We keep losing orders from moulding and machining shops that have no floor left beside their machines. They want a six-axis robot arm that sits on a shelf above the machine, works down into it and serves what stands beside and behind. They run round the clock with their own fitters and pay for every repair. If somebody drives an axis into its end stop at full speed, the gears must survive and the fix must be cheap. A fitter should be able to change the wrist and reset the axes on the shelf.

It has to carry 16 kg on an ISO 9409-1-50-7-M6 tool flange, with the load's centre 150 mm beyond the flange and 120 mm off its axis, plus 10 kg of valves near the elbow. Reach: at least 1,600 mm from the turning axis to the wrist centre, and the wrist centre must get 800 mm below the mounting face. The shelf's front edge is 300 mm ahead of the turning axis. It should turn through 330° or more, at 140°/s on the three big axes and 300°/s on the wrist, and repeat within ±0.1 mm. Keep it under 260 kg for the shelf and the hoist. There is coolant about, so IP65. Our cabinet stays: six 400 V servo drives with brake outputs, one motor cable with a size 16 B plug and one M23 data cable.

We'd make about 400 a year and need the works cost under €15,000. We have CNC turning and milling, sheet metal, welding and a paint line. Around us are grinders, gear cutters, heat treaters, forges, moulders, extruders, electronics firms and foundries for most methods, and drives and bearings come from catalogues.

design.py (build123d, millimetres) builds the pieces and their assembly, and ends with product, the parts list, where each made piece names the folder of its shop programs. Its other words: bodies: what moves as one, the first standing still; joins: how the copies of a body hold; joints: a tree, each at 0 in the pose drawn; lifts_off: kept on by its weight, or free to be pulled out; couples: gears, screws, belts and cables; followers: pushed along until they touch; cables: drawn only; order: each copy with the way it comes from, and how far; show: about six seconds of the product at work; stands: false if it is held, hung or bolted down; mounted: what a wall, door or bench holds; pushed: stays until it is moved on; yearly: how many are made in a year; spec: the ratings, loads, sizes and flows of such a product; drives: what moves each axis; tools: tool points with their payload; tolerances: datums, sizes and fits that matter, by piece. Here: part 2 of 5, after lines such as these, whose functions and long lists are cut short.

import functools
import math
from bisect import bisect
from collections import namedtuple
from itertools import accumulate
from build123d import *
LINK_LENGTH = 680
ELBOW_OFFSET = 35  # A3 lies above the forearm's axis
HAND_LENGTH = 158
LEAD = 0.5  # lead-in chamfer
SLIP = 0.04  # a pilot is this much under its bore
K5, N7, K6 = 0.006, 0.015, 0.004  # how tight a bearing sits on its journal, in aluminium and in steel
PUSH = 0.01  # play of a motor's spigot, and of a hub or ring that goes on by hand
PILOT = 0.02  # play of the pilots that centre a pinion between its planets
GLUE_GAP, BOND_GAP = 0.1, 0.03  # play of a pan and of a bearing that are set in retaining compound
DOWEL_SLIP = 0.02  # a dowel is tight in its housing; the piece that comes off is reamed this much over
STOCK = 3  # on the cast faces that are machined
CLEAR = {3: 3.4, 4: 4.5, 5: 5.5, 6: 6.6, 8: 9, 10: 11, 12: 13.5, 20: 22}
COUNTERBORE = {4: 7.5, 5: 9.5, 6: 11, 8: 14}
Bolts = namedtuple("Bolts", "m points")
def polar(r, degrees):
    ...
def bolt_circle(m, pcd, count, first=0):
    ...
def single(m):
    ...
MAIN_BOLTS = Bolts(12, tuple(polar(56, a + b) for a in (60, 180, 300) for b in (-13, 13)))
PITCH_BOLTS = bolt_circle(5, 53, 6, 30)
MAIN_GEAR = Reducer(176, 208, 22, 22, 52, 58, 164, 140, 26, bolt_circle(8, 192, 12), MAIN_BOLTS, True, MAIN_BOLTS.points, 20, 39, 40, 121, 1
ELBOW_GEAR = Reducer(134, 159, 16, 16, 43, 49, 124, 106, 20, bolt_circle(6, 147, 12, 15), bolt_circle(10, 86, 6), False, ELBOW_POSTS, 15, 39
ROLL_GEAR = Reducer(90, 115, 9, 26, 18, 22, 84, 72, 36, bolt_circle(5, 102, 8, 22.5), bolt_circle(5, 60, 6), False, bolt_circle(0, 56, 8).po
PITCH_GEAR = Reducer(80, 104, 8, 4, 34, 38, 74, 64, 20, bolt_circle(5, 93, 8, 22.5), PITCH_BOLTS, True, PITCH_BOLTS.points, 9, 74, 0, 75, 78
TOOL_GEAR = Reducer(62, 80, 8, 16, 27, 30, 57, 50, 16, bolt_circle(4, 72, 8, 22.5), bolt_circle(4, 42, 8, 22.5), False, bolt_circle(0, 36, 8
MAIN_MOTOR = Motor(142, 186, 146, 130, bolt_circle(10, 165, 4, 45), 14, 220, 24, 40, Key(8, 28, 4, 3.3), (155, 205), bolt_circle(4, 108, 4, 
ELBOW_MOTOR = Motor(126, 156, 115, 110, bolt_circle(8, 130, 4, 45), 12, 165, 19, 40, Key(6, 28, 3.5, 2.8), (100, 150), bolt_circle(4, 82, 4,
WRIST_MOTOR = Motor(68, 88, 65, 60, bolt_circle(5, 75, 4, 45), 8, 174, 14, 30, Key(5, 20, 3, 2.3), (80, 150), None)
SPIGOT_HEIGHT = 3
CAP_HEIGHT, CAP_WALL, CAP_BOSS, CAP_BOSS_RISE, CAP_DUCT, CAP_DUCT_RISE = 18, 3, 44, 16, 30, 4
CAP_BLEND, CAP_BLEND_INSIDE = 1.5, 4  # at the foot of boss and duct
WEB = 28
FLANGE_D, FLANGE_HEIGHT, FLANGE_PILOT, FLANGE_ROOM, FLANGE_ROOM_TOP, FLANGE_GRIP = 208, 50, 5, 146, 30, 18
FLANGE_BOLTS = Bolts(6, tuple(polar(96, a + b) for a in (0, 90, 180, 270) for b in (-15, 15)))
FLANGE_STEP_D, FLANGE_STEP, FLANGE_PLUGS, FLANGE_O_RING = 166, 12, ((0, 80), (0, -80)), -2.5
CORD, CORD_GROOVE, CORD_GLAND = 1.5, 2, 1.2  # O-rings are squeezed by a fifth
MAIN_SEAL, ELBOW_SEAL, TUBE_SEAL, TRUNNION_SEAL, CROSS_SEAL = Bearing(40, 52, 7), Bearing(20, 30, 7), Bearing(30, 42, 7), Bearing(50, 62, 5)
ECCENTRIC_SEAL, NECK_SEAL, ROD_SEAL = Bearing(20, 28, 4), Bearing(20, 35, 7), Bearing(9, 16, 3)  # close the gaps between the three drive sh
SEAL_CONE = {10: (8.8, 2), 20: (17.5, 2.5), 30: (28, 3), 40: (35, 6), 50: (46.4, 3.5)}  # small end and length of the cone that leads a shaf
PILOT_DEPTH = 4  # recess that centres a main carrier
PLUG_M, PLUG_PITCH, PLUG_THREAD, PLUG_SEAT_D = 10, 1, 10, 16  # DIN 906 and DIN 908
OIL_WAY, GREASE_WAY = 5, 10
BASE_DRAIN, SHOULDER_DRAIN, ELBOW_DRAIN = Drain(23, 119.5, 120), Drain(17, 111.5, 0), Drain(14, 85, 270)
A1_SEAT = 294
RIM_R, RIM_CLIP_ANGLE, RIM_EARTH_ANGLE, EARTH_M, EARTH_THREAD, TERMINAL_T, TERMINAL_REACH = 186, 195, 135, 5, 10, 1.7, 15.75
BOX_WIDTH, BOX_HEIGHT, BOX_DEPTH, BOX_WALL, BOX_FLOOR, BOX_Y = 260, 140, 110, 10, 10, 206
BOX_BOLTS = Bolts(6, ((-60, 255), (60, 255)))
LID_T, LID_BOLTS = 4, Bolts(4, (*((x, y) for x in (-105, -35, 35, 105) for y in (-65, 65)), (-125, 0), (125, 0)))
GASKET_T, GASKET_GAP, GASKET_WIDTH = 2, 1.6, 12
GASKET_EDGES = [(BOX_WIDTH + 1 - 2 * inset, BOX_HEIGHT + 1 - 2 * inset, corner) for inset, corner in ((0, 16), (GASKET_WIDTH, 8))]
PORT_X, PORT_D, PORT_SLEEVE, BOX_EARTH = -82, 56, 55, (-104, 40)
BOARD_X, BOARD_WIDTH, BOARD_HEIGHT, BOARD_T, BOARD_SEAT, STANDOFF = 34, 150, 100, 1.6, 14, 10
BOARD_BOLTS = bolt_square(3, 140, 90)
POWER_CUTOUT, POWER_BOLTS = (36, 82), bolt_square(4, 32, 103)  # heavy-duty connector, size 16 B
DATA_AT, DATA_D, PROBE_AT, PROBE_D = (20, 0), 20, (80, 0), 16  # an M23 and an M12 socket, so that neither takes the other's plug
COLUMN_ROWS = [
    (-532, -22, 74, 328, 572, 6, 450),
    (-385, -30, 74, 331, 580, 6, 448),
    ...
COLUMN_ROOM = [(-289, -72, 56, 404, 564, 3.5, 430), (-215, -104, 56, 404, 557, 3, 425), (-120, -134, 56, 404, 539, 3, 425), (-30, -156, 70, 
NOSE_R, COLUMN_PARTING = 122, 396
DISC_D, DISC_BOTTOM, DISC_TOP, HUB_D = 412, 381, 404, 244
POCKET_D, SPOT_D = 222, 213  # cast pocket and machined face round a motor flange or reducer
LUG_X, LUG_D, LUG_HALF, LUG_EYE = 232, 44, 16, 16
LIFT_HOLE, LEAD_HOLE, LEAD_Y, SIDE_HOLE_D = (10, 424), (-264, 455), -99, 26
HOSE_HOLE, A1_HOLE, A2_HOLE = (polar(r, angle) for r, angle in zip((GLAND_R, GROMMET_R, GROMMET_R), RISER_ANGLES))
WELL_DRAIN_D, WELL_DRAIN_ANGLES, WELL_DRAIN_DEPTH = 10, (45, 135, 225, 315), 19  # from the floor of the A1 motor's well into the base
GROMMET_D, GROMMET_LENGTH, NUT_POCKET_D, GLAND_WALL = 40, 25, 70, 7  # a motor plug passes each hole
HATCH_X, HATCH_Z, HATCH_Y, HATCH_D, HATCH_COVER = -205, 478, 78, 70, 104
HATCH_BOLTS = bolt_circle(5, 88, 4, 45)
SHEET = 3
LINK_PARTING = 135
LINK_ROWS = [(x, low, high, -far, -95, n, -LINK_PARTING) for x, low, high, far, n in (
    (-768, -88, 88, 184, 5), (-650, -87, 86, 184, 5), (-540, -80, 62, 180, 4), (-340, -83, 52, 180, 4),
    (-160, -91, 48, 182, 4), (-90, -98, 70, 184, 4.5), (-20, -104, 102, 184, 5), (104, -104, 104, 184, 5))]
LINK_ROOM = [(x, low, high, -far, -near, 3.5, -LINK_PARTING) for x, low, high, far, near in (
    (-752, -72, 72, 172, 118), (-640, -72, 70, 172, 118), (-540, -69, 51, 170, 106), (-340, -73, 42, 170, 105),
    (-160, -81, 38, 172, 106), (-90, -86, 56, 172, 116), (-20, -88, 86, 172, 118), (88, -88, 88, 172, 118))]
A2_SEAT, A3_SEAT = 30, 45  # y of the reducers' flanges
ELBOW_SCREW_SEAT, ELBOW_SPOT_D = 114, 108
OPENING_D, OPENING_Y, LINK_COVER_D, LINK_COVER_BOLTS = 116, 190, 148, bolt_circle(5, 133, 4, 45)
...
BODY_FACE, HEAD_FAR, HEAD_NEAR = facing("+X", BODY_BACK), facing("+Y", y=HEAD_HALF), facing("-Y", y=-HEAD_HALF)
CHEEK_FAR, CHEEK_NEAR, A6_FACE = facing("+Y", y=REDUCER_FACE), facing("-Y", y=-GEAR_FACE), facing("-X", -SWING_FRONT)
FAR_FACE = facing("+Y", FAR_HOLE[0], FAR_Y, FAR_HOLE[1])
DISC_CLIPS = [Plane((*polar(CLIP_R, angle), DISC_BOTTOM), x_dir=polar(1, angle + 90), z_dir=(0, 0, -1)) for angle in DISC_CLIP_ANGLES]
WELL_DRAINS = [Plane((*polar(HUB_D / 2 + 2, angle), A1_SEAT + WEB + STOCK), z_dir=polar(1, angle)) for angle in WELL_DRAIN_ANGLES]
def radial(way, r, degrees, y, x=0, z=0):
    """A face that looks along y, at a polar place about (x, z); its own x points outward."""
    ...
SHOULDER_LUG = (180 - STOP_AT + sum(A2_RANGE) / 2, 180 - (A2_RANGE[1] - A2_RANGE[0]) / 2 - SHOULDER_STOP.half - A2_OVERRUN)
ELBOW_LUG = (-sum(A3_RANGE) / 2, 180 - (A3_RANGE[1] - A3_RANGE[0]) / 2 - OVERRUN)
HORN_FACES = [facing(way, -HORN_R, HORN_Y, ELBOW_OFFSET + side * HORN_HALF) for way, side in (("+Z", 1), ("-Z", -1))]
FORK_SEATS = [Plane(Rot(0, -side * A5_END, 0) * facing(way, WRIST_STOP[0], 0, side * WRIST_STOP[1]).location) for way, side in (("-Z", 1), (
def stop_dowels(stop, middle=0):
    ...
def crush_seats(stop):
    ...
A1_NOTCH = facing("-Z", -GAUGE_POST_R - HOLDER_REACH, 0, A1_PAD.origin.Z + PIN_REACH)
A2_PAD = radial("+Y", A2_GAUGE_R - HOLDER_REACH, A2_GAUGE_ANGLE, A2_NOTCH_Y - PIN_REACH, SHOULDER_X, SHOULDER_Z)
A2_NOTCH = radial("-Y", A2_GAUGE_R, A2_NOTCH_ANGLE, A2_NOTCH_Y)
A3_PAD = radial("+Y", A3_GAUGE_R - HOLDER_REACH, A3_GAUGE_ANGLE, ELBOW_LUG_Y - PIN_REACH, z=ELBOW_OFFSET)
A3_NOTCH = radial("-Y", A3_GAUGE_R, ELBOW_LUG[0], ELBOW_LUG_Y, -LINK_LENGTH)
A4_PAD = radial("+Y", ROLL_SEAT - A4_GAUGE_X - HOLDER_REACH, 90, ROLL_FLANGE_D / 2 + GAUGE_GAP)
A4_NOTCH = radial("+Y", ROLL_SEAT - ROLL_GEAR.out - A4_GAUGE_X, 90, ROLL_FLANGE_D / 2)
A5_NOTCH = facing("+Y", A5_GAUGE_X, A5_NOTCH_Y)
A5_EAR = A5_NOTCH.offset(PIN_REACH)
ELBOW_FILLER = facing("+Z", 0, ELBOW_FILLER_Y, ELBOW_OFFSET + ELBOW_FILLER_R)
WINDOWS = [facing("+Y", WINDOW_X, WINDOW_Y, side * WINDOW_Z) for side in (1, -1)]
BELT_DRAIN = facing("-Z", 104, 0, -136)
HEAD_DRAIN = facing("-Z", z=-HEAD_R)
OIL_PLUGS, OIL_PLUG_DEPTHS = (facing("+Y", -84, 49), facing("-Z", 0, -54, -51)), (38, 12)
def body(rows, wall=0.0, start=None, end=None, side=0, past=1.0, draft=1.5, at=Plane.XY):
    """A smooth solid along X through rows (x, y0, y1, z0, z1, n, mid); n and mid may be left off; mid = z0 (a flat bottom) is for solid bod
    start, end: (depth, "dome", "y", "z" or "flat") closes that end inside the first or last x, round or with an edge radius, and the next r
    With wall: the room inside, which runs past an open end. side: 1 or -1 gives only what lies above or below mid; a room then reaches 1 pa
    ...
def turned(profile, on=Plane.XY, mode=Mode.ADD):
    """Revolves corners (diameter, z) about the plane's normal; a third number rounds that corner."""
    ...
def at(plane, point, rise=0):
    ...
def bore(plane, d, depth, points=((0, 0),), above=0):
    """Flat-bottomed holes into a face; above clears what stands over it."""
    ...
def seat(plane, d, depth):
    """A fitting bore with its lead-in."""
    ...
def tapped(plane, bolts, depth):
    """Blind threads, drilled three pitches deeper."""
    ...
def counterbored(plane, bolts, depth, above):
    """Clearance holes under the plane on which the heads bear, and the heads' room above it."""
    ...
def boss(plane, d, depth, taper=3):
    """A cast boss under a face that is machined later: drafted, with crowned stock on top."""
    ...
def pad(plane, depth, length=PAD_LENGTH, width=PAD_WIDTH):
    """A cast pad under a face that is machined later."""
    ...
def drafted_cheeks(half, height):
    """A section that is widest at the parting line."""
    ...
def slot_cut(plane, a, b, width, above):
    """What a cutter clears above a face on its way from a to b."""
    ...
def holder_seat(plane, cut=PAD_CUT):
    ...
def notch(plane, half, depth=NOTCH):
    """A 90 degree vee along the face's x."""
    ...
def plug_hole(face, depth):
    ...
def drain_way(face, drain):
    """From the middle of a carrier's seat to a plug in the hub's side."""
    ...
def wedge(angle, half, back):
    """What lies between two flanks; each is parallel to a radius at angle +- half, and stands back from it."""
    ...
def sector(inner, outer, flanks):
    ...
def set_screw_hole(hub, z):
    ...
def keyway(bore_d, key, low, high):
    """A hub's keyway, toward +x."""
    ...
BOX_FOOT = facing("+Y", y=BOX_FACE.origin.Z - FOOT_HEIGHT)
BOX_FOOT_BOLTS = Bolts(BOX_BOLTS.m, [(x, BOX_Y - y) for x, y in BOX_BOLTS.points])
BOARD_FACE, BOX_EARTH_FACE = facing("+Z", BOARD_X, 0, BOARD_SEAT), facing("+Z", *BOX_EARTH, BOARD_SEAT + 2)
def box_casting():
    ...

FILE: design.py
def make_connector_box():
    with BuildPart() as box:
        add(box_casting())
        rim = Plane.XY.offset(BOX_DEPTH)
        bore(rim, 400, 0, above=10)
        bore(BOX_FOOT, 400, 0, above=10)
        bore(BOARD_FACE, 16, 0, BOARD_BOLTS.points, 5)
        tapped(rim, LID_BOLTS, 12)
        tapped(BOARD_FACE, BOARD_BOLTS, 7)
        bore(BOX_EARTH_FACE, 16, 0, above=5)
        tapped(BOX_EARTH_FACE, single(EARTH_M), EARTH_THREAD)
        bore(BOX_FOOT, BOX_BOLTS.m, 20, BOX_FOOT_BOLTS.points)
        bore(facing("+Z", PORT_X, 0, BOX_FLOOR), PORT_D, BOX_FLOOR)
    return box.part


def make_connector_plate():
    with BuildPart() as plate:
        with BuildSketch():
            RectangleRounded(BOX_WIDTH, BOX_HEIGHT + 4, 16)
            with Locations((PORT_X, 0)):
                RectangleRounded(*POWER_CUTOUT, 3, mode=Mode.SUBTRACT)
                with Locations(*POWER_BOLTS.points):
                    Circle(POWER_BOLTS.m / 2, mode=Mode.SUBTRACT)
            for place, d in ((DATA_AT, DATA_D), (PROBE_AT, PROBE_D)):
                with Locations(place):
                    Circle(d / 2 + 0.2, mode=Mode.SUBTRACT)
            with Locations(*LID_BOLTS.points):
                Circle(CLEAR[LID_BOLTS.m] / 2, mode=Mode.SUBTRACT)
        extrude(amount=LID_T)
    return plate.part


def make_box_gasket():
    with BuildPart() as gasket:
        with BuildSketch():
            RectangleRounded(*GASKET_EDGES[0])
            RectangleRounded(*GASKET_EDGES[1], mode=Mode.SUBTRACT)
            with Locations(*LID_BOLTS.points):
                Circle(CLEAR[LID_BOLTS.m] / 2, mode=Mode.SUBTRACT)
        extrude(amount=GASKET_T)
    return gasket.part


def make_resolver_board():
    with BuildPart() as board:
        with BuildSketch():
            Rectangle(BOARD_WIDTH, BOARD_HEIGHT)
            with Locations(*BOARD_BOLTS.points):
                Circle(1.6, mode=Mode.SUBTRACT)
        extrude(amount=BOARD_T)
    return board.part


# Rotating column
def foot_blend(beam):
    """The fillet where the beam meets the disc."""
    rings = []
    for rise, spread in ((-1, 15), (4, 6), (12, 1.5), (26, -2.5)):
        outline = (beam & Face.make_rect(2000, 2000, Plane.XY.offset(DISC_TOP + rise))).face().outer_wire()
        points = sorted(outline.positions([k / 400 for k in range(400)]), key=lambda p: math.atan2(p.Y, p.X))
        angles, radii = [math.degrees(math.atan2(p.Y, p.X)) for p in points], [math.hypot(p.X, p.Y) for p in points]
        foot = [Vector(*polar(radii[k - 1] + (radii[k] - radii[k - 1]) * (a - angles[k - 1]) / (angles[k] - angles[k - 1]), a), DISC_TOP + rise) for a in range(-160, 166, 5) for k in [bisect(angles, a)]]
        moved = [p + (b - a).cross(Vector(0, 0, 1)).normalized() * spread for a, p, b in zip(foot, foot[1:], foot[2:])]
        rings.append(Wire([Edge.make_spline(moved, parameters=list(range(len(moved)))), Edge.make_line(moved[-1], moved[0])]))
    return Solid.make_loft(rings) & Solid.make_cone(DISC_D / 2 - 4, DISC_D / 2 - 34, 40, Plane.XY.offset(DISC_TOP - 3))


@functools.cache
def column_casting():
    beam = body(COLUMN_ROWS, start=(NOSE_R, "y"), end=(62, "dome"))
    blend = foot_blend(beam)
    with BuildPart() as casting:
        turned([(0, COLUMN_PARTING + 2), (HUB_D + 1, COLUMN_PARTING + 2), (HUB_D - 5, 520), (0, 520)], Plane.XY.rotated((0, 0, -90)))  # wall of the motor's well
        split(bisect_by=Plane((0, 0, 478), z_dir=(0.3, 0, 1)), keep=Keep.BOTTOM)
        add(beam)
        add(blend)
        low = A1_SEAT - STOCK
        turned([(0, low), (HUB_D, low, 3), (HUB_D + 8, DISC_BOTTOM, 8), (DISC_D - 2, DISC_BOTTOM, 3), (DISC_D, COLUMN_PARTING), (DISC_D - 2, DISC_TOP, 5), (0, DISC_TOP)], Plane.XY.rotated((0, 0, 60)))
        with BuildPart():  # transport eye, with drafted stock on its cheeks
            with BuildSketch(Plane.YZ.offset(LUG_X)):
                with Locations((0, COLUMN_PARTING)):
                    add(drafted_cheeks(LUG_HALF + STOCK, LUG_D / 2 + 5))
            extrude(amount=LUG_D, both=True)
            turned([(0, -30), (LUG_D, -30), (LUG_D, 30), (0, 30)], facing("+Y", LUG_X, 0, COLUMN_PARTING), Mode.INTERSECT)
        for length, height, taper in ((50, 14, 8), (30, -13, 3)):  # its root on the disc
            with BuildSketch(facing("+Z", LUG_X - 10 - length / 2, 0, COLUMN_PARTING)):
                RectangleRounded(length, 2 * LUG_HALF - 2, 5)
            extrude(amount=height, taper=taper)
        boss(HATCH_FACE, HATCH_COVER + 2, 34)
        boss(A1_NOTCH, GAUGE_D, 19)
        pad(A2_PAD, 26)
    return casting.part


@functools.cache
def column_room():
    """The hollow of the beam, the well of the A1 motor and the hatch."""
    with BuildPart() as room:
        add(body(COLUMN_ROOM, start=(10, "flat"), end=(30, "dome")))
        floor, cored = A1_SEAT + WEB + STOCK, MAIN_GEAR.body - 2 * STOCK
        turned([(0, A1_SEAT - 40), (cored - 4, A1_SEAT - 40), (cored, floor), (POCKET_D - 2, floor, 3), (POCKET_D + 4, 590), (0, 590)], Plane.XY.rotated((0, 0, 45)))
        with Locations(HATCH_FACE):
            Cylinder(HATCH_D / 2, 90)
    return room.part


def shoulder_room():
    """The cast pockets on both sides of the shoulder's web."""
    with BuildPart() as room:
        floor, cored = -WEB - STOCK, MAIN_GEAR.body - 2 * STOCK
        turned([(0, -150), (POCKET_D + 4, -150), (POCKET_D - 2, floor, 3), (cored, floor), (cored, STOCK), (POCKET_D - 2, STOCK, 3), (POCKET_D + 1, 70), (0, 70)], A2_FACE)
    return room.part


def make_column():
    with BuildPart() as column:
        add(column_casting())
        add(column_room(), mode=Mode.SUBTRACT)
        add(shoulder_room(), mode=Mode.SUBTRACT)
        bore(A1_FACE, HUB_D + 20, 0, above=10)
        bore(A2_FACE, SPOT_D, 0, above=10)
        for face, stop in ((A1_FACE, COLUMN_STOP), (A2_FACE, SHOULDER_STOP)):  # reducer on this side of the web, motor flange on the other
            seat(face, MAIN_GEAR.body, WEB)
            turned([(0, LEAD - WEB), *mouth(MAIN_GEAR.body, -WEB, -1)[::-1], (SPOT_D, -WEB), (SPOT_D, -WEB - 10), (0, -WEB - 10)], face, Mode.SUBTRACT)
            for bolts in (MAIN_GEAR.case_bolts, FLANGE_BOLTS):
                bore(face, bolts.m, WEB, bolts.points)
            bore(face, STOP_DOWEL_D, STOP_DOWEL_SUNK, stop_dowels(stop, STOP_AT))
        for hole, d in ((HOSE_HOLE, GLAND_D + 0.5), (A1_HOLE, GROMMET_D), (A2_HOLE, GROMMET_D)):
            bore(facing("-Z", *hole, DISC_BOTTOM), d, 34, above=5)
        bore(facing("-Z", *HOSE_HOLE, DISC_TOP - GLAND_WALL), NUT_POCKET_D, 0, above=20)
        for (x, z), d in ((LIFT_HOLE, SIDE_HOLE_D), (LEAD_HOLE, GROMMET_D)):
            bore(facing("-Y", x, -190, z), d, 135)
        bore(FAR_FACE, GROMMET_D, GROMMET_LENGTH + 5, above=8)
        for face in WELL_DRAINS:
            turned([(0, 0), (WELL_DRAIN_D, 0), (WELL_DRAIN_D, -WELL_DRAIN_DEPTH), (0, -WELL_DRAIN_DEPTH - 0.3 * WELL_DRAIN_D)], face, Mode.SUBTRACT)
        for face in DISC_CLIPS:
            tapped(face, HARNESS_CLIP.bolts, CLIP_THREAD)
        bore(HATCH_FACE, HATCH_COVER + 12, 0, above=10)
        tapped(HATCH_FACE, HATCH_BOLTS, 11)
        for face in LUG_FACES:
            bore(face, 32, 0, above=6)
        bore(LUG_FACES[0], LUG_EYE, 2 * LUG_HALF)
        bore(A1_NOTCH, GAUGE_D + 10, 0, above=5)
        notch(A1_NOTCH, NOTCH_HALF)
        holder_seat(A2_PAD)
    return column.part


def round_cover(d, bolts, hole=0):
    with BuildPart() as cover:
        with BuildSketch():
            Circle(d / 2)
            with Locations(*bolts.points):
                Circle(CLEAR[bolts.m] / 2, mode=Mode.SUBTRACT)
            if hole:
                Circle(hole / 2, mode=Mode.SUBTRACT)
        extrude(amount=SHEET)
    return cover.part


def make_hatch_cover():
    return round_cover(HATCH_COVER, HATCH_BOLTS)


def make_link_cover():
    return round_cover(LINK_COVER_D, LINK_COVER_BOLTS, GLAND_D + 0.5)


# Link arm
LINK_HUBS = ((SHOULDER_FACE, MAIN_GEAR, SHOULDER_HUB_D, SHOULDER_DRAIN), (ELBOW_FACE, ELBOW_GEAR, ELBOW_HUB_D, ELBOW_DRAIN))
NOTCH_SPOTS = ((A2_NOTCH, 32), (A3_NOTCH, 70))


@functools.cache
def link_casting():
    with BuildPart() as casting:
        add(body(LINK_ROWS, start=(LINK_ROWS[0][2], "z"), end=(LINK_ROWS[-1][2], "z"), at=Plane.XZ))
        for face, gear, hub, _ in LINK_HUBS:
            parting, far = face.origin.Y - LINK_PARTING, face.origin.Y - OPENING_Y - STOCK
            turned([(0, STOCK), (gear.body - 16, STOCK), (gear.body - 14, -HUB_SET_BACK), (hub, -HUB_SET_BACK, 2), (hub + 4, parting), (hub, parting - 30, 14), (LINK_COVER_D + 10, parting - 52), (LINK_COVER_D + 4, far), (0, far)], face)
        lug = sector(LUG_INNER, LUG_OUTER, wedge(*SHOULDER_LUG, SHOULDER_CRUSH.length / 2))
        extrude(SHOULDER_FACE.offset(STOP_LUG) * lug, -STOP_LUG - HUB_SET_BACK - 1, taper=-1.5)
        lug = sector(ELBOW_LUG_INNER, ELBOW_LUG_OUTER, wedge(*ELBOW_LUG, HORN_HALF + ELBOW_CRUSH.length))
        extrude(facing("-Y", -LINK_LENGTH, ELBOW_LUG_Y - 2) * lug, ELBOW_LUG_Y - 2 - LINK_PARTING, taper=-1.5)
        boss(A2_NOTCH, GAUGE_D + 8, 14, 8)
        pad(facing("-Y", *LINK_PAD), 12, LINK_PAD_LENGTH, LINK_PAD_WIDTH)
        for x, z in CLAMP_EARS.points:
            turned([(0, -EAR_T / 2), (EAR_D - 1, -EAR_T / 2, 2), (EAR_D, 0), (EAR_D - 1, EAR_T / 2, 2), (0, EAR_T / 2)], facing("+Y", x, LINK_PARTING, z))
    return casting.part


@functools.cache
def link_room():
    with BuildPart() as room:
        add(body(LINK_ROOM, start=(LINK_ROOM[0][2], "z"), end=(LINK_ROOM[-1][2], "z"), at=Plane.XZ))
        for face in OPENING_FACES:
            turned([(0, -45), (OPENING_D + 3, -45), (OPENING_D - 3, 45), (0, 45)], face)
    return room.part


def make_link_arm():
    with BuildPart() as link:
        add(link_casting())
        add(link_room(), mode=Mode.SUBTRACT)
        for face, gear, _, drain in LINK_HUBS:
            bore(face, gear.body - 8, 0, above=10)
            seat(face, gear.carrier, PILOT_DEPTH)
            drain_way(face, drain)
        bore(SHOULDER_FACE, MAIN_BOLTS.m, 42, MAIN_BOLTS.points)
        bore(facing("-Y", y=LINK_PARTING - EAR_T / 2), CLEAR[CLAMP_EARS.m], EAR_T, CLAMP_EARS.points)
        bore(ELBOW_SPOT, ELBOW_SPOT_D, 0, above=20)
        tapped(at(ELBOW_SPOT, LINK_EARTH), single(EARTH_M), EARTH_THREAD)
        bore(ELBOW_FACE, CLEAR[ELBOW_GEAR.out_bolts.m], 30, ELBOW_GEAR.out_bolts.points)
        for face in OPENING_FACES:
            bore(face, 200, 0, above=10)
            tapped(face, LINK_COVER_BOLTS, 11)
        for face, d in NOTCH_SPOTS:
            bore(face, d, 0, above=5)
            notch(face, NOTCH_HALF)
    return link.part


# Forearm
def motor_outline(motor):
    """A motor's square flange with its corners cut."""
    with BuildSketch(mode=Mode.PRIVATE) as outline:
        Rectangle(motor.side, motor.side)
        Rectangle(motor.corner, motor.corner, rotation=45, mode=Mode.INTERSECT)
        fillet(outline.vertices(), 3)
    return outline.sketch


def motor_recess():
    """The elbow motor sits cornerwise in it."""
    with BuildSketch(mode=Mode.PRIVATE) as outline:
        RectangleRounded(A3_RECESS, A3_RECESS, A3_RECESS_CORNER, rotation=45)
    return outline.sketch


@functools.cache
def forearm_casting():
    with BuildPart() as casting:
        add(body(FOREARM_ROWS, at=Plane.XZ))
        with BuildSketch():  # both ends get their stock, with draft
            Polygon((NOSE_X - STOCK - 1, 0), (NOSE_X - 1, -100), (REAR_X + 1, -100), (REAR_X + STOCK + 1, 0), (REAR_X + 1, 100), (NOSE_X - 1, 100), align=None)
        extrude(amount=150, both=True, mode=Mode.INTERSECT)
        centre = facing("+Y", z=ELBOW_OFFSET)
        turned([(0, A3_MOTOR_Y - STOCK), (160, A3_MOTOR_Y - STOCK, 3), (ELBOW_BOSS_D - 4, -30, 20), (ELBOW_BOSS_D + 4, 0), (ELBOW_BOSS_D, ELBOW_BOSS_Y, 4), (0, ELBOW_BOSS_Y)], centre)
        for x, y, z in CLIP_POSTS:
            for rise, grow in ((-42, 4), (2, 0)):
                with BuildSketch(facing("+Z", x, 0, z + rise)):
                    Ellipse(10 + grow, 11 - y + grow)
            loft()
        pad(facing("+Y", -HORN_R, HORN_TOP - STOCK + 1, ELBOW_OFFSET), HORN_TOP - STOCK + 1, 2 * HORN_HALF + 4, HORN_WIDTH)
        pad(A3_PAD, A3_PAD.origin.Y)
        with BuildPart() as rib:
            with BuildSketch(facing("-Y", y=RIB_Y)):
                SlotArc(Edge.make_line(*RIB_ENDS), RIB_WIDTH)
            extrude(amount=-RIB_DEPTH, taper=-12)
            fillet(rib.edges().group_by(Axis.Y)[0], 4)
    return casting.part


@functools.cache
def forearm_room():
    with BuildPart() as room:
        add(body(FOREARM_ROOM, end=(10, "flat"), at=Plane.XZ))
        recess, pilot = ELBOW_RECESS_D - 2 * STOCK, ELBOW_GEAR.body - 2 * STOCK
        turned([(0, -35), (PLANET_ROOM_D + 8, -35), (PLANET_ROOM_D - 2, STOCK - PAN_SEAT), (pilot, STOCK - PAN_SEAT), (pilot, STOCK), (recess, STOCK), (recess, 27), (recess - 4, 60), (0, 60)], radial("+Y", 0, 90, A3_SEAT, z=ELBOW_OFFSET))
    return room.part


def belt_room():
    with BuildPart() as room:
        with BuildSketch(facing("+X", BELT_ROOM_X)):
            SlotCenterToCenter(2 * MOTOR_SPACING, BELT_ROOM_WIDTH)
        extrude(amount=90)
        fillet(room.edges().group_by(Axis.X)[0], 4)
    return room.part


RETAINER_FACE, RETAINER_CUT = facing("+X", RETAINER_X), ((-RETAINER_RUN, 0), (RETAINER_RUN, 0), RETAINER_WIDTH + 1)
HORN_FOOT = facing("+Y", -HORN_R, HORN_ROOT, ELBOW_OFFSET)
HORN_CUTS = [((-HORN_WIDTH / 2 - 1, v), (HORN_WIDTH / 2 + 1, v), HORN_RELIEF) for v in (HORN_HALF + HORN_RELIEF / 2, -HORN_HALF - HORN_RELIEF / 2)]


def make_forearm():
    with BuildPart() as arm:
        add(forearm_casting())
        add(forearm_room(), mode=Mode.SUBTRACT)
        add(belt_room(), mode=Mode.SUBTRACT)
        bore(NOSE_FACE, 200, 0, above=10)
        seat(NOSE_FACE, NOSE_BORE, NOSE_PILOT + 1)
        tapped(NOSE_FACE, NOSE_BOLTS, 19)
        bore(A3_FACE, ELBOW_RECESS_D, 0, above=40)
        seat(A3_FACE, ELBOW_GEAR.body, PAN_SEAT)
        tapped(A3_FACE, ELBOW_GEAR.case_bolts, ELBOW_THREAD)
        plug_hole(ELBOW_FILLER, PLUG_THREAD + 3)
        bore(ELBOW_FILLER, OIL_WAY, 30)
        for cut in HORN_CUTS:
            slot_cut(HORN_FOOT, *cut, HORN_TOP)
        for face in HORN_FACES:
            tapped(face, single(CRUSH_M), HORN_THREAD)
        holder_seat(A3_PAD)
        for face in WINDOWS:
            bore(face, WINDOW_SEAT_D, 0, above=8)
            bore(face, WINDOW_D, 16)
        plug_hole(BELT_DRAIN, 14)
        with BuildSketch(A3_MOTOR_FACE):
            add(motor_recess())
        extrude(amount=30, mode=Mode.SUBTRACT)
        seat(A3_MOTOR_FACE, ELBOW_MOTOR.spigot, SPIGOT_HEIGHT + 1)
        bore(A3_MOTOR_FACE, PINION_BORE, 30)
        tapped(A3_MOTOR_FACE, A3_MOTOR_BOLTS, 15)
        bore(REAR_FACE, 320, 0, above=10)
        slot_cut(RETAINER_FACE, *RETAINER_CUT, STOCK)
        seat(RETAINER_FACE, TUBE_BEARING.outside + PUSH, TUBE_BEARING.width)
        bore(RETAINER_FACE, TUBE_PASSAGE, 23)
        tapped(RETAINER_FACE, RETAINER_BOLTS, 11)
        tapped(REAR_FACE, PLATE_BOLTS, 20)
        bore(REAR_FACE, PLATE_DOWELS.m, 10, PLATE_DOWELS.points)
        for x, y, z in CLIP_POSTS:
            with Locations((x, 0, z + 3)):
                Box(24, 80, 6, mode=Mode.SUBTRACT)
            tapped(facing("+Z", x, y, z), single(6), 10)
    return arm.part


A3_MOTOR_BOLTS = Bolts(ELBOW_MOTOR.bolts.m, [polar(math.hypot(*ELBOW_MOTOR.bolts.points[0]), a) for a in (0, 90, 180, 270)])

# Wrist castings
@functools.cache
def wrist_body_casting():
    with BuildPart() as casting:
        front, lip = -BODY_FLANGE - 2, BODY_BACK - BODY_LIP
        turned([(0, 2 * STOCK), (ROLL_FLANGE_D, 2 * STOCK), (ROLL_FLANGE_D, front), (NECK_ROOT_D - 2, front - 1), (50, -30), (0, -30)], BODY_FACE)
        with BuildSketch(Plane.XZ):  # the flange's bevels
            Polygon((lip - BODY_LIP_Z * math.tan(math.radians(BODY_BEVEL)), 0), (lip, -BODY_LIP_Z), (ROLL_SEAT, -BODY_LIP_Z), (ROLL_SEAT, BODY_LIP_Z), (lip, BODY_LIP_Z), align=None)
        extrude(amount=ROLL_FLANGE_D, both=True, mode=Mode.INTERSECT)
        add(body(NECK_ROWS))
        with BuildPart():  # the head, with drafted stock on its cheeks
            with BuildSketch(Plane.YZ):
                add(drafted_cheeks(HEAD_HALF + STOCK, HEAD_R + 5))
            extrude(amount=HEAD_R + 5, both=True)
            turned([(0, -50), (2 * HEAD_R, -50), (2 * HEAD_R, 50), (0, 50)], facing("+Y"), Mode.INTERSECT)
        back = BODY_BACK + STOCK
        with BuildSketch(Plane.XZ):  # the flange's stock has draft
            Polygon((back + 1, 0), (back - 1, 70), (-back, 70), (-back, -70), (back - 1, -70), align=None)
        extrude(amount=70, both=True, mode=Mode.INTERSECT)
    return casting.part


def make_wrist_body():
    with BuildPart() as wrist:
        add(wrist_body_casting())
        bore(BODY_FACE, 130, 0, above=10)
        turned([(NECK_ROOT_D, -BODY_FLANGE), (130, -BODY_FLANGE), (130, -20), (NECK_ROOT_D, -20)], BODY_FACE, Mode.SUBTRACT)
        for face in (HEAD_FAR, HEAD_NEAR):
            bore(face, 2 * HEAD_R + 10, 0, above=10)
        seat(BODY_FACE, NECK_BEARING.outside, BODY_BACK - NECK_BEARING_X)
        bore(BODY_FACE, GEAR_ROOM_D, BODY_BACK - 5)
        bore(BODY_FACE, CLEAR[BODY_BOLTS.m], BODY_FLANGE, BODY_BOLTS.points)
        seat(HEAD_FAR, PITCH_GEAR.carrier, HEAD_RECESS)
        bore(HEAD_FAR, GEAR_ROOM_D - 1, HEAD_HALF - 8)
        tapped(HEAD_FAR.offset(-HEAD_RECESS), PITCH_BOLTS, PITCH_THREAD)
        seat(HEAD_NEAR, MITRE_PASSAGE, HEAD_HALF + 10)
        tapped(HEAD_NEAR, TRUNNION_BOLTS, 9)
        plug_hole(HEAD_DRAIN, HEAD_R - 10)
        bore(A5_NOTCH, GAUGE_D + 2, 0, above=6)
        notch(A5_NOTCH, NOTCH_HALF)
    return wrist.part


@functools.cache
def swing_casting():
    with BuildPart() as casting:
        add(body(SWING_ROWS, end=(SWING_R, "z"), at=Plane.XZ))
        front, near, far = -SWING_FRONT - STOCK, -GEAR_FACE - STOCK, REDUCER_FACE + STOCK
        with BuildSketch():  # stock on both cheeks and, with draft, on the front
            Polygon((front - 1, 0), (front + 1, near), (2 * SWING_R, near), (2 * SWING_R, far), (front + 1, far), align=None)
        extrude(amount=2 * SWING_R, both=True, mode=Mode.INTERSECT)
        pad(at(A5_EAR, (-6, 0)), HOLDER_T + 1, GAUGE_D + 2, 32)  # ear of the A5 gauge
    return casting.part


def fork_gap(reach=90):
    """The room between the cheeks; its wedge lets the neck swing to the end of both stops."""
    with BuildPart() as gap:
        x = -FORK_TIP + reach / math.tan(math.radians(A5_END))
        with BuildSketch(Plane.XZ) as outline:
            Polygon((reach, -reach), (reach, reach), (x, reach), (-FORK_TIP, 0), (x, -reach), align=None)
            fillet(outline.vertices().sort_by_distance((-FORK_TIP, 0, 0))[0], 16)
        extrude(amount=FORK_HALF, both=True)
        fillet(gap.edges().filter_by(Axis.Y, reverse=True), 3)
    return gap.part


def gear_pocket_d(teeth):
    return MODULE * (teeth + 2) + 3


CHEEK_SEAL_FACE = facing("-Y", y=CHEEK_BEARING.width + 1 - GEAR_FLOOR)


def make_swing_housing():
    with BuildPart() as swing:
        add(swing_casting())
        add(fork_gap(), mode=Mode.SUBTRACT)
        for face in (CHEEK_FAR, CHEEK_NEAR, A6_FACE):
            bore(face, 300, 0, above=15)
        seat(CHEEK_FAR, PITCH_GEAR.body, REDUCER_FACE - FORK_HALF + 1)
        tapped(CHEEK_FAR, PITCH_GEAR.case_bolts, 12)
        floor = facing("-Y", y=-GEAR_FLOOR)
        for x, teeth in ((0, CROSS_TEETH), (LAY_X, LAY_TEETH)):
            bore(floor, gear_pocket_d(teeth), 0, [(x, 0)], 20)
        seat(floor, CHEEK_BEARING.outside - N7, CHEEK_BEARING.width + 1)
        seat(CHEEK_SEAL_FACE, TRUNNION_SEAL.outside, TRUNNION_SEAL.width)
        bore(floor, TRUNNION_PASSAGE, GEAR_FLOOR - FORK_HALF + 1)
        bore(floor, OIL_WAY, GEAR_FLOOR, [(OIL_WAY_X, 0)])  # spur gears, front mitres and A6 reducer share one oil bath
        for face, depth in zip(OIL_PLUGS, OIL_PLUG_DEPTHS):
            bore(face, PLUG_SEAT_D, 0, above=12)
            plug_hole(face, depth)
        bore(A5_EAR, GAUGE_D + 4, 0, above=5)
        bore(A5_EAR, GAUGE_M, HOLDER_T + 2)
        seat(at(floor, (LAY_X, 0)), CROSS_BEARING.outside - N7, GEAR_FLOOR - CROSS_BEARING_Y)
        bore(floor, MITRE_PASSAGE, GEAR_FLOOR, [(LAY_X, 0)])
        tapped(CHEEK_NEAR, GEAR_COVER_BOLTS, 10)
        bore(CHEEK_NEAR, GEAR_COVER_DOWELS.m, 7, GEAR_COVER_DOWELS.points)
        seat(A6_FACE, TOOL_GEAR.body, TOOL_GEAR.back + 1)
        bore(A6_FACE, MITRE_PASSAGE + 2, SWING_FRONT + LAY_X - 2)
        tapped(A6_FACE, TOOL_GEAR.case_bolts, 10)
        for face in FORK_SEATS:
            turned([crush_cone(WRIST_CRUSH, 0), crush_cone(WRIST_CRUSH, WRIST_STOP_POCKET), (WRIST_STOP_POCKET, WRIST_CRUSH.length), (0, WRIST_CRUSH.length)], face, Mode.SUBTRACT)
            tapped(face, single(CRUSH_M), CRUSH_THREAD)
    return swing.part


# Turned housings and covers: corners as (diameter, z)
def ring(outside, inside):
    """A closed profile from an outside and an inside that both run toward +z."""
    return [*outside, *inside[::-1]]


def nose(d, z, way):
    """The two corners of a chamfered shaft end; way is 1 at the upper end and -1 at the lower."""
    return [(d, z - way * LEAD), (d - 2 * LEAD, z)][::way]


def mouth(d, z, way):
    """The two corners of a bore's lead-in."""
    return [(d, z - way * LEAD), (d + 2 * LEAD, z)][::way]


def seal_cone(d, z, way):
    """The two corners of the cone with which a shaft enters a lip seal."""
    small, length = SEAL_CONE[round(d)]
    return [(d, z - way * length), (small, z)][::way]


def groove(d, low, width, inside=False):
    """A groove round the z axis, with its floor at diameter d."""
    rim = d - 6 if inside else d + 6
    turned([(d, low), (rim, low), (rim, low + width), (d, low + width)], mode=Mode.SUBTRACT)


SEAL_TOP = FLANGE_HEIGHT - SPIGOT_HEIGHT - 1
MOTOR_FLANGE = (
    [*nose(MAIN_GEAR.body - PILOT, -FLANGE_PILOT, -1), (MAIN_GEAR.body - PILOT, 0), (FLANGE_D, 0), (FLANGE_D, FLANGE_HEIGHT - 1), (FLANGE_D - 2, FLANGE_HEIGHT)],
    [(FLANGE_STEP_D, -FLANGE_PILOT), (FLANGE_STEP_D, FLANGE_STEP), (FLANGE_ROOM, FLANGE_STEP), (FLANGE_ROOM, FLANGE_ROOM_TOP), (44, FLANGE_ROOM_TOP), (44, SEAL_TOP - 9),
     (MAIN_SEAL.outside, SEAL_TOP - 9), *mouth(MAIN_SEAL.outside, SEAL_TOP, 1), (MAIN_MOTOR.spigot, SEAL_TOP), *mouth(MAIN_MOTOR.spigot, FLANGE_HEIGHT, 1)])
FLANGE_GROOVE = (MAIN_GEAR.body - 2 * CORD_GLAND, FLANGE_O_RING - CORD_GROOVE / 2, CORD_GROOVE)


def make_motor_flange():
    with BuildPart() as flange:
        turned(ring(*MOTOR_FLANGE))
        counterbored(Plane.XY.offset(FLANGE_GRIP), FLANGE_BOLTS, FLANGE_GRIP, FLANGE_HEIGHT)
        tapped(Plane.XY.offset(FLANGE_HEIGHT), MAIN_MOTOR.bolts, 19)
        groove(*FLANGE_GROOVE)
        for point in FLANGE_PLUGS:  # filler and vent
            plug_hole(facing("+Z", *point, FLANGE_HEIGHT), FLANGE_HEIGHT - FLANGE_STEP + 1)
    return flange.part


PAN_RIM, PAN_END = PAN_FLANGE - PAN_SEAT, -PAN_FLOOR - ELBOW_SEAL.width - 2
GREASE_PAN = (
    [*nose(36, PAN_END, -1), (36, -PAN_FLOOR - PAN_WALL), *nose(PAN_D, -PAN_FLOOR - PAN_WALL, -1), (PAN_D, -PAN_SEAT), *nose(ELBOW_GEAR.body - GLUE_GAP, -PAN_SEAT, -1), (ELBOW_GEAR.body - GLUE_GAP, PAN_RIM)],
    [*mouth(ELBOW_SEAL.outside, PAN_END, -1), (ELBOW_SEAL.outside, PAN_END + ELBOW_SEAL.width + LEAD), (24, PAN_END + ELBOW_SEAL.width + LEAD), (24, -PAN_FLOOR), (PAN_D - 2 * PAN_WALL, -PAN_FLOOR), (PAN_D - 2 * PAN_WALL, PAN_RIM)])


def make_grease_pan():
    with BuildPart() as pan:  # keeps the A3 reducer's grease out of the forearm; the filler opens between its rim and the reducer
        turned(ring(*GREASE_PAN))
    return pan.part


INPUT_END, INPUT_LIP = ROLL_SEAT - INPUT_BACK, ROLL_SEAT - INPUT_FRONT
INPUT_SEAL_SEAT = INPUT_END - NOSE_PILOT + TUBE_SEAL.width + 1  # a wall with a seal keeps the wrist's grease out of the forearm
INPUT_HOUSING = (
    [*nose(NOSE_BORE - SLIP, INPUT_END - NOSE_PILOT, -1), (NOSE_BORE - SLIP, INPUT_END), *nose(INPUT_D, INPUT_END, -1), (INPUT_D, -8), (INPUT_LIP_D, 0), (INPUT_LIP_D, INPUT_LIP - 3), (INPUT_LIP_D - 6, INPUT_LIP)],
    [*mouth(TUBE_SEAL.outside, INPUT_END - NOSE_PILOT, -1), (TUBE_SEAL.outside, INPUT_SEAL_SEAT), (36, INPUT_SEAL_SEAT), (36, INPUT_SEAL_SEAT + 3), (84, INPUT_SEAL_SEAT + 3),
     (84, -ROLL_GEAR.back - 2), (ROLL_GEAR.body, -ROLL_GEAR.back - 2), *mouth(ROLL_GEAR.body, 0, 1), (ROLL_GEAR.flange + 1, 0), *mouth(ROLL_GEAR.flange + 1, INPUT_LIP, 1)])
INPUT_PLUGS = [facing(way, 0, side * INPUT_FLAT, ROLL_SEAT - INPUT_PLUG_X) for way, side in (("+Y", 1), ("-Y", -1))]
A4_PAD_CUT = ((0, 0), (HOLDER_REACH, 0), HOLDER_WIDTH + 2)


def make_input_housing():
    with BuildPart() as housing:
        turned(ring(*INPUT_HOUSING))
        counterbored(Plane.XY.offset(INPUT_END + INPUT_GRIP), NOSE_BOLTS, INPUT_GRIP, 40)
        tapped(Plane.XY, ROLL_GEAR.case_bolts, 13)
        for face in INPUT_PLUGS:  # filler and drain
            bore(face, PLUG_SEAT_D, 0, above=3)
            plug_hole(face, 40)
        holder_seat(A4_PAD, A4_PAD_CUT)
    return housing.part


ROLL_FLANGE_FACE = ROLL_SEAT - ROLL_GEAR.out - BODY_BACK
FRONT_SEAT = 4  # of the pitch tube's second bearing, between a shoulder and a snap ring
FRONT_SNAP, ROLL_FLANGE_END = FRONT_SEAT + MIDDLE_BEARING.width, ROLL_FLANGE_FACE + ROLL_FLANGE_PILOT
NECK_SEAL_SEAT = ROLL_FLANGE_END - NECK_SEAL.width - LEAD
ROLL_FLANGE = (
    [*nose(ROLL_FLANGE_D, -6, -1), *nose(ROLL_FLANGE_D, ROLL_FLANGE_FACE, 1), (NECK_BEARING.outside - SLIP, ROLL_FLANGE_FACE), *nose(NECK_BEARING.outside - SLIP, ROLL_FLANGE_END, 1)],
    [(ROLL_GEAR.body + 3, -6), (ROLL_GEAR.body + 3, -3), *mouth(ROLL_GEAR.carrier, -3, -1), (ROLL_GEAR.carrier, 0), (28, 0), (28, FRONT_SEAT),
     (MIDDLE_BEARING.outside - N7, FRONT_SEAT), (MIDDLE_BEARING.outside - N7, FRONT_SNAP + 4), (MIDDLE_BEARING.outside + 1, FRONT_SNAP + 5), (MIDDLE_BEARING.outside + 1, NECK_SEAL_SEAT),
     (NECK_SEAL.outside, NECK_SEAL_SEAT), *mouth(NECK_SEAL.outside, ROLL_FLANGE_END, 1)])
FRONT_GROOVE = (FLANGE_SNAP.groove, FRONT_SNAP, FLANGE_SNAP.slot)


def make_roll_flange():
    with BuildPart() as flange:
        turned(ring(*ROLL_FLANGE))
        groove(*FRONT_GROOVE, inside=True)
        counterbored(Plane.XY.offset(ROLL_FLANGE_GRIP), ROLL_GEAR.out_bolts, ROLL_FLANGE_GRIP, 20)
        tapped(Plane.XY.offset(ROLL_FLANGE_FACE), BODY_BOLTS, BODY_THREAD)
        notch(A4_NOTCH, NOTCH_HALF)
    return flange.part


SPACER_X = NECK_BEARING_X + NECK_BEARING.width
SPACER_LENGTH = BODY_BACK - ROLL_FLANGE_PILOT - SPACER_X - 0.1  # short, so that the flanges always close
BEARING_SPACER = ([*nose(NECK_BEARING.outside - 0.2, 0, -1), *nose(NECK_BEARING.outside - 0.2, SPACER_LENGTH, 1)], [(40, 0), (40, SPACER_LENGTH)])


def make_bearing_spacer():
    with BuildPart() as spacer:
        turned(ring(*BEARING_SPACER))
    return spacer.part


JOURNAL_END = GEAR_FLOOR - 0.5  # the journal floats in the cheek bearing, and its collar keeps that in
CROSS_SEAL_Y = CROSS_BEARING_Y - CROSS_SEAL.width
TRUNNION = (
    [*nose(MITRE_PASSAGE - SLIP, HEAD_HALF - 4, -1), (MITRE_PASSAGE - SLIP, HEAD_HALF), *seal_cone(CHEEK_BEARING.bore - PUSH, HEAD_HALF, -1), (CHEEK_BEARING.bore - PUSH, JOURNAL_END), (54, JOURNAL_END), *nose(54, TRUNNION_TOP, 1)],
    [(18, HEAD_HALF - 4), (18, CROSS_SEAL_Y), (CROSS_SEAL.outside, CROSS_SEAL_Y), *mouth(CROSS_SEAL.outside, CROSS_BEARING_Y, 1), (CROSS_BEARING.outside - K6, CROSS_BEARING_Y), *mouth(CROSS_BEARING.outside - K6, TRUNNION_TOP, 1)])


def make_trunnion():
    with BuildPart() as trunnion:
        turned(ring(*TRUNNION))
        counterbored(Plane.XY.offset(TRUNNION_SEAT), TRUNNION_BOLTS, TRUNNION_SEAT - HEAD_HALF, 10)
    return trunnion.part


END_COVER = (
    [(END_COVER_D, 0.5), (END_COVER_D, END_COVER_HEIGHT, 12), (60, END_COVER_HEIGHT)],
    [*mouth(PITCH_GEAR.flange + 0.2, 0.5, -1), (PITCH_GEAR.flange + 0.2, PITCH_GEAR.thick), *mouth(PITCH_GEAR.body, PITCH_GEAR.thick, -1), (PITCH_GEAR.body, END_COVER_HEIGHT - 6), (PLUG_M, END_COVER_HEIGHT - 6), (PLUG_M, END_COVER_HEIGHT)])


def make_end_cover():
    with BuildPart() as cover:  # over the A5 reducer
        turned(ring(*END_COVER))
        counterbored(Plane.XY.offset(END_COVER_GRIP), PITCH_GEAR.case_bolts, END_COVER_GRIP - PITCH_GEAR.thick, 20)
    return cover.part


NOSE_CAP = (
    [(NOSE_CAP_D, 0.5), (NOSE_CAP_D, 10), (NOSE_CAP_D - 2, 12), (NOSE_CAP_D - 2, NOSE_CAP_LENGTH - 1), (NOSE_CAP_D - 4, NOSE_CAP_LENGTH)],
    [*mouth(TOOL_GEAR.flange + 0.2, 0.5, -1), (TOOL_GEAR.flange + 0.2, TOOL_GEAR.thick), *mouth(TOOL_GEAR.body, TOOL_GEAR.thick, -1), (TOOL_GEAR.body, NOSE_CAP_LENGTH)])
CAP_FLUTES = list(zip(TOOL_GEAR.case_bolts.points, bolt_circle(4, NOSE_CAP_D, 8, 22.5).points))  # each screw's pocket is open to the rim
CAP_MARK = facing("+Z", TOOL_GEAR.body / 2 + MARK_HALF - 1, 0, NOSE_CAP_LENGTH)


def make_nose_cap():
    with BuildPart() as cap:
        turned(ring(*NOSE_CAP))
        bore(Plane.XY.offset(NOSE_CAP_GRIP), CLEAR[TOOL_GEAR.case_bolts.m], NOSE_CAP_GRIP - TOOL_GEAR.thick, TOOL_GEAR.case_bolts.points)
        for ends in CAP_FLUTES:
            slot_cut(Plane.XY.offset(NOSE_CAP_GRIP), *ends, COUNTERBORE[TOOL_GEAR.case_bolts.m], NOSE_CAP_LENGTH - NOSE_CAP_GRIP)
        notch(CAP_MARK, MARK_HALF, MARK)
    return cap.part


TOOL_FACE = HAND_LENGTH - SWING_FRONT - TOOL_GEAR.out
TOOL_FLANGE = (
    [*nose(TOOL_GEAR.bore - SLIP, -3, -1), (TOOL_GEAR.bore - SLIP, 0), (TOOL_D - 3, 0), (TOOL_D - 3, 3), (TOOL_D, 3), *nose(TOOL_D, TOOL_FACE, 1)],
    [(0, -3), (0, TOOL_FACE - TOOL_BORE_DEPTH), (TOOL_BORE, TOOL_FACE - TOOL_BORE_DEPTH), *mouth(TOOL_BORE, TOOL_FACE, 1)])
FLANGE_MARK = facing("+X", TOOL_D / 2, 0, MARK_HALF + 2)


def make_tool_flange():
    with BuildPart() as flange:
        turned(ring(*TOOL_FLANGE))
        counterbored(Plane.XY.offset(TOOL_GRIP), TOOL_GEAR.out_bolts, TOOL_GRIP, 10)
        bore(Plane.XY.offset(TOOL_FACE), TOOL_HOLES.m, TOOL_FACE, TOOL_HOLES.points)
        notch(FLANGE_MARK, MARK_HALF, MARK)
    return flange.part


# Milled pieces
def gear_cover_outline():
    """A teardrop: round about A5, with two rounded corners at the front."""
    corner = Vector(GEAR_COVER_CORNER - GEAR_COVER_FRONT, GEAR_COVER_HALF - GEAR_COVER_CORNER)
    lean = math.degrees(math.atan2(corner.Y, corner.X) - math.acos((GEAR_COVER_R - GEAR_COVER_CORNER) / corner.length))
    with BuildSketch(mode=Mode.PRIVATE) as outline:
        with BuildLine():
            CenterArc((0, 0), GEAR_COVER_R, -lean, 2 * lean)
            front = CenterArc(corner, GEAR_COVER_CORNER, lean, 180 - lean)
            side = Line(polar(GEAR_COVER_R, lean), front @ 0)
            mirror([front, side], Plane.XZ)
            Line(front @ 1, (-GEAR_COVER_FRONT, -corner.Y))
        make_face()
    return outline.sketch


def make_gear_cover():
    with BuildPart() as cover:
        extrude(gear_cover_outline(), GEAR_COVER_T, dir=(0, 0, 1))
        fillet(cover.edges().group_by(Axis.Z)[-1], GEAR_COVER_EDGE)
        top = GEAR_COVER_T + GEAR_COVER_BOSS
        turned([(0, 1), (GEAR_COVER_BOSS_D, 1), (GEAR_COVER_BOSS_D, top, 4), (0, top)])
        counterbored(Plane.XY.offset(GEAR_COVER_GRIP), GEAR_COVER_BOLTS, GEAR_COVER_GRIP, 20)
        for x in (0, LAY_X):  # outer bearings of the cross shafts
            seat(facing("-Z", x), COVER_BEARING.outside - N7, COVER_BEARING.width + 1 + SHIM)
            bore(facing("-Z", x), 15, COVER_BEARING.width + 2)
        bore(Plane.XY, GEAR_COVER_DOWELS.m + DOWEL_SLIP, 0, GEAR_COVER_DOWELS.points, 5)
    return cover.part


CLAMP_SCREWS = (COUPLING_HUB / 2, COUPLING_LENGTH - COUPLING_HUB / 2)
CLAMP_HOLE = facing("-Y", -CLAMP_OFFSET, -PLATE_WIDTH / 2, COUPLING_X + CLAMP_SCREWS[0] - REAR_X)  # the screw that clamps the rod is reached here


def make_motor_plate():
    with BuildPart() as plate:
        low, middle, high = (x - REAR_X for x, _ in WRIST_SEATS)
        with BuildSketch():
            RectangleRounded(PLATE_LENGTH, PLATE_WIDTH, PLATE_CORNER)
        extrude(amount=high)
        for side, level in ((-1, low), (1, middle)):
            with Locations((side * (PLATE_STEP + 60), 0, level + 20)):
                Box(120, 120, 40, mode=Mode.SUBTRACT)
            with BuildSketch():  # the outer motors slide to tension their belts
                with Locations((side * MOTOR_SPACING, 0)):
                    SlotCenterToCenter(2 * BELT_TAKE_UP, WRIST_MOTOR.spigot + 0.2)
            extrude(amount=high, mode=Mode.SUBTRACT)
        seat(Plane.XY.offset(high), WRIST_MOTOR.spigot, high)
        for x, z in WRIST_SEATS:
            tapped(facing("+Z", z, 0, x - REAR_X), WRIST_MOTOR.bolts, low)
        counterbored(Plane.XY.offset(low), PLATE_BOLTS, low, high)
        bore(Plane.XY, PLATE_DOWELS.m + DOWEL_SLIP, 0, PLATE_DOWELS.points, 8)
        plug_hole(CLAMP_HOLE, PLATE_WIDTH / 4)
    return plate.part


def make_bearing_retainer():
    with BuildPart() as plate:  # keeps the pulleys' bearing in the forearm
        with BuildSketch():
            SlotCenterToCenter(2 * RETAINER_RUN, RETAINER_WIDTH)
            Circle(TUBE_PASSAGE / 2, mode=Mode.SUBTRACT)
            with Locations(*RETAINER_BOLTS.points):
                Circle(CLEAR[RETAINER_BOLTS.m] / 2, mode=Mode.SUBTRACT)
        extrude(amount=SHEET)
    return plate.part


def stop_outline(stop):
    return sector(STOP_INNER, stop.outer, wedge(0, stop.half, stop.tube.length / 2))


def stop_block(stop):
    with BuildPart() as block:
        extrude(stop_outline(stop), STOP_HEIGHT)
        top = Plane.XY.offset(STOP_GRIP)
        with BuildSketch(top):
            Rectangle(3 * stop.outer, STOP_SEAT)
        extrude(amount=STOP_HEIGHT, mode=Mode.SUBTRACT)
        bore(top, CLEAR[STOP_BOLTS.m], STOP_GRIP, STOP_BOLTS.points)
        bore(Plane.XY, STOP_DOWEL_HOLE, 0, stop_dowels(stop), STOP_DOWEL_PROUD + LEAD)
        for face in crush_seats(stop):
            tapped(face, single(CRUSH_M), CRUSH_THREAD)
    return block.part


def make_column_stop():
    return stop_block(COLUMN_STOP)


def make_shoulder_stop():
    return stop_block(SHOULDER_STOP)


def crush_cone(size, d):
    """The corner at diameter d of the cone that a tube's foot and its pocket share."""
    return d, (d - size.tip) / 2 / math.tan(math.radians(DRILL_POINT / 2))


def crush_profile(size):
    hole, d = CLEAR[CRUSH_M], size.d - 2 * size.wall
    foot = [crush_cone(size, size.tip), crush_cone(size, size.d)] if size.tip else nose(size.d, 0, -1)
    return [*foot, (size.d, size.length - 2), (size.d - 2, size.length)], [(hole, 0), (hole, size.floor), (d, size.floor), (d, size.length)]


def folding_tube(size):
    with BuildPart() as tube:  # its thinned mouth starts the first fold
        turned(ring(*crush_profile(size)))
    return tube.part


def make_column_crush_tube():
    return folding_tube(COLUMN_CRUSH)


def make_crush_tube():
    return folding_tube(SHOULDER_CRUSH)


def make_elbow_crush_tube():
    return folding_tube(ELBOW_CRUSH)


def make_wrist_crush_tube():
    return folding_tube(WRIST_CRUSH)


# Moulded motor caps
def motor_section(motor, inset=0):
    with BuildSketch(mode=Mode.PRIVATE) as outline:
        Rectangle(motor.side - 2 * inset, motor.side - 2 * inset)
        Rectangle(motor.waist - 2 * inset, motor.waist - 2 * inset, rotation=45, mode=Mode.INTERSECT)
        fillet(outline.vertices(), motor.side / 8 - inset)
    return outline.sketch


def cap_duct(motor, inset=0):
    """The ridge over the resolver's lead, from the boss toward the sockets."""
    length, foot = motor.side / 2 - 9, CAP_HEIGHT / 2
    with BuildSketch(facing("+Z", length / 2, 0, foot), mode=Mode.PRIVATE) as outline:
        RectangleRounded(length - 2 * inset, CAP_DUCT - 2 * inset, 8 - inset)
    extrude(outline.sketch, CAP_HEIGHT + CAP_DUCT_RISE - inset - foot, taper=8)


def cap_foot(part, z):
    """The edges in which boss and duct rise from the roof at z."""
    return part.faces().filter_by(Plane.XY).filter_by_position(Axis.Z, z - 0.1, z + 0.1).sort_by(SortBy.AREA)[-1].inner_wires().sort_by(SortBy.LENGTH)[-1].edges()


def cap_outside(motor):
    with BuildPart() as outside:
        extrude(motor_section(motor), CAP_HEIGHT, taper=8)
        fillet(outside.edges().group_by(Axis.Z)[-1], 5)
        turned([(0, 5), (CAP_BOSS + 4, 5), (CAP_BOSS, CAP_HEIGHT + CAP_BOSS_RISE, 3), (0, CAP_HEIGHT + CAP_BOSS_RISE)])
        cap_duct(motor)
        fillet(cap_foot(outside, CAP_HEIGHT), CAP_BLEND)
    return outside.part


def cap_inside(motor):
    with BuildPart() as room:
        roof = CAP_HEIGHT - CAP_WALL
        extrude(motor_section(motor, CAP_WALL), roof, taper=8)
        fillet(room.edges().group_by(Axis.Z)[-1], 2)
        turned([(0, 5), (CAP_BOSS - 3, 5), (CAP_BOSS - 2 * CAP_WALL, roof + CAP_BOSS_RISE, 1), (0, roof + CAP_BOSS_RISE)])
        cap_duct(motor, CAP_WALL)
        fillet(cap_foot(room, roof), CAP_BLEND_INSIDE)
        for point in motor.cap_bolts.points:
            turned([(5.2, 0), (8.4, 0), (9, roof), (4.6, roof)], at(Plane.XY, point), Mode.SUBTRACT)
            turned([(0, roof), (4.6, roof), (4.5, CAP_HEIGHT), (0, CAP_HEIGHT)], at(Plane.XY, point))
    return room.part


def motor_cap(motor):
    with BuildPart() as cap:
        add(cap_outside(motor))
        add(cap_inside(motor), mode=Mode.SUBTRACT)
    return cap.part


def make_main_motor_cap():
    return motor_cap(MAIN_MOTOR)


def make_elbow_motor_cap():
    return motor_cap(ELBOW_MOTOR)


# Pulleys, shafts and gears
def pulley_rim(flange_z, end, lead=LEAD):
    return [(PULLEY_FLANGE, flange_z), (PULLEY_FLANGE, flange_z + PULLEY_RIM), (PULLEY_D, flange_z + PULLEY_RIM), (PULLEY_D, end - lead), (PULLEY_D - 2 * lead, end)]


MOTOR_HUB = MOTOR_PULLEY_LENGTH - PULLEY_NOSE - PULLEY_FACE - PULLEY_RIM
ROLL_PULLEY_X, PITCH_PULLEY_X = (tube.rear - tube.rear_end + FLOAT for tube in (ROLL_TUBE, PITCH_TUBE))
ROLL_RIM, PITCH_RIM = (motor_x - BELT_REACH - PULLEY_FACE / 2 - PULLEY_RIM - x for (motor_x, _), x in zip(WRIST_SEATS, (ROLL_PULLEY_X, PITCH_PULLEY_X)))
ROLL_JOURNAL, PITCH_JOURNAL, PULLEY_BEARING_X = RETAINER_X - ROLL_PULLEY_X, SNAP_ROOM + PULLEY_BEARING.width, PITCH_PULLEY_X + SNAP_ROOM
INNER_SEAT, INNER_SEAT_D, INNER_RELIEF_D = PULLEY_BEARING_X - ROLL_PULLEY_X, PULLEY_BEARING.outside + BOND_GAP, 34
INNER_RELIEF = INNER_SEAT - SNAP_ROOM - 1
ROLL_PULLEY_LENGTH, PITCH_PULLEY_LENGTH = INNER_SEAT + PULLEY_BEARING.width + LEAD, PITCH_RIM + PULLEY_RIM + PULLEY_FACE


def pulley_hub(size, journal, rim):
    """A journal for a bearing, and the shoulder of its inner ring."""
    return [*nose(size.bore + K5, 0, -1), (size.bore + K5, journal), (size.bore + 3, journal), (size.bore + 3, rim)]


Pulley = namedtuple("Pulley", "bore key screw groove outside inside")  # screw: the hub's diameter and the height of its set screw's hole; groove: that of its snap ring
MOTOR_PULLEY = Pulley(WRIST_MOTOR.shaft, WRIST_MOTOR.key, (MOTOR_HUB_D, PULLEY_SCREW_AT), None,
                      [*nose(MOTOR_HUB_D, 0, -1), (MOTOR_HUB_D, MOTOR_HUB), *pulley_rim(MOTOR_HUB, MOTOR_PULLEY_LENGTH, PULLEY_NOSE)],
                      [*mouth(WRIST_MOTOR.shaft, 0, -1), *mouth(WRIST_MOTOR.shaft, MOTOR_PULLEY_LENGTH, 1)])
ROLL_PULLEY = Pulley(ROLL_TUBE.end_d, ROLL_TUBE.key, None, (ROLL_SNAP.groove, TUBE_BEARING_X - ROLL_PULLEY_X - ROLL_SNAP.slot, ROLL_SNAP.slot),
                     [*pulley_hub(TUBE_BEARING, ROLL_JOURNAL, ROLL_RIM), *pulley_rim(ROLL_RIM, ROLL_PULLEY_LENGTH)],
                     [*mouth(ROLL_TUBE.end_d, 0, -1), (ROLL_TUBE.end_d, INNER_RELIEF), (INNER_RELIEF_D, INNER_RELIEF), (INNER_RELIEF_D, INNER_SEAT), (INNER_SEAT_D, INNER_SEAT), *mouth(INNER_SEAT_D, ROLL_PULLEY_LENGTH, 1)])
PITCH_PULLEY = Pulley(PITCH_TUBE.end_d, PITCH_TUBE.key, None, (PITCH_SNAP.groove, SNAP_ROOM - PITCH_SNAP.slot, PITCH_SNAP.slot),
                      [*pulley_hub(PULLEY_BEARING, PITCH_JOURNAL, PITCH_RIM), *pulley_rim(PITCH_RIM, PITCH_PULLEY_LENGTH)],
                      [*mouth(PITCH_TUBE.end_d, 0, -1), *mouth(PITCH_TUBE.end_d, PITCH_PULLEY_LENGTH, 1)])


def pulley(size):
    """One flange each: the motor's pulley guides the belt from behind, the shaft's from the front."""
    with BuildPart() as wheel:
        turned(ring(size.outside, size.inside))
        with BuildSketch(Plane.XY.offset(size.outside[-3][1])):
            with PolarLocations(PULLEY_D / 2, PULLEY_TEETH):
                SlotOverall(2 * GROOVE_DEPTH, GROOVE_WIDTH)
        extrude(amount=20, mode=Mode.SUBTRACT)
        keyway(size.bore, size.key, 0, size.outside[-1][1])
        if size.screw:
            set_screw_hole(*size.screw)
        else:
            groove(*size.groove)
    return wheel.part


def make_motor_pulley():
    return pulley(MOTOR_PULLEY)

def make_roll_pulley():
    return pulley(ROLL_PULLEY)


def make_pitch_pulley():
    return pulley(PITCH_PULLEY)
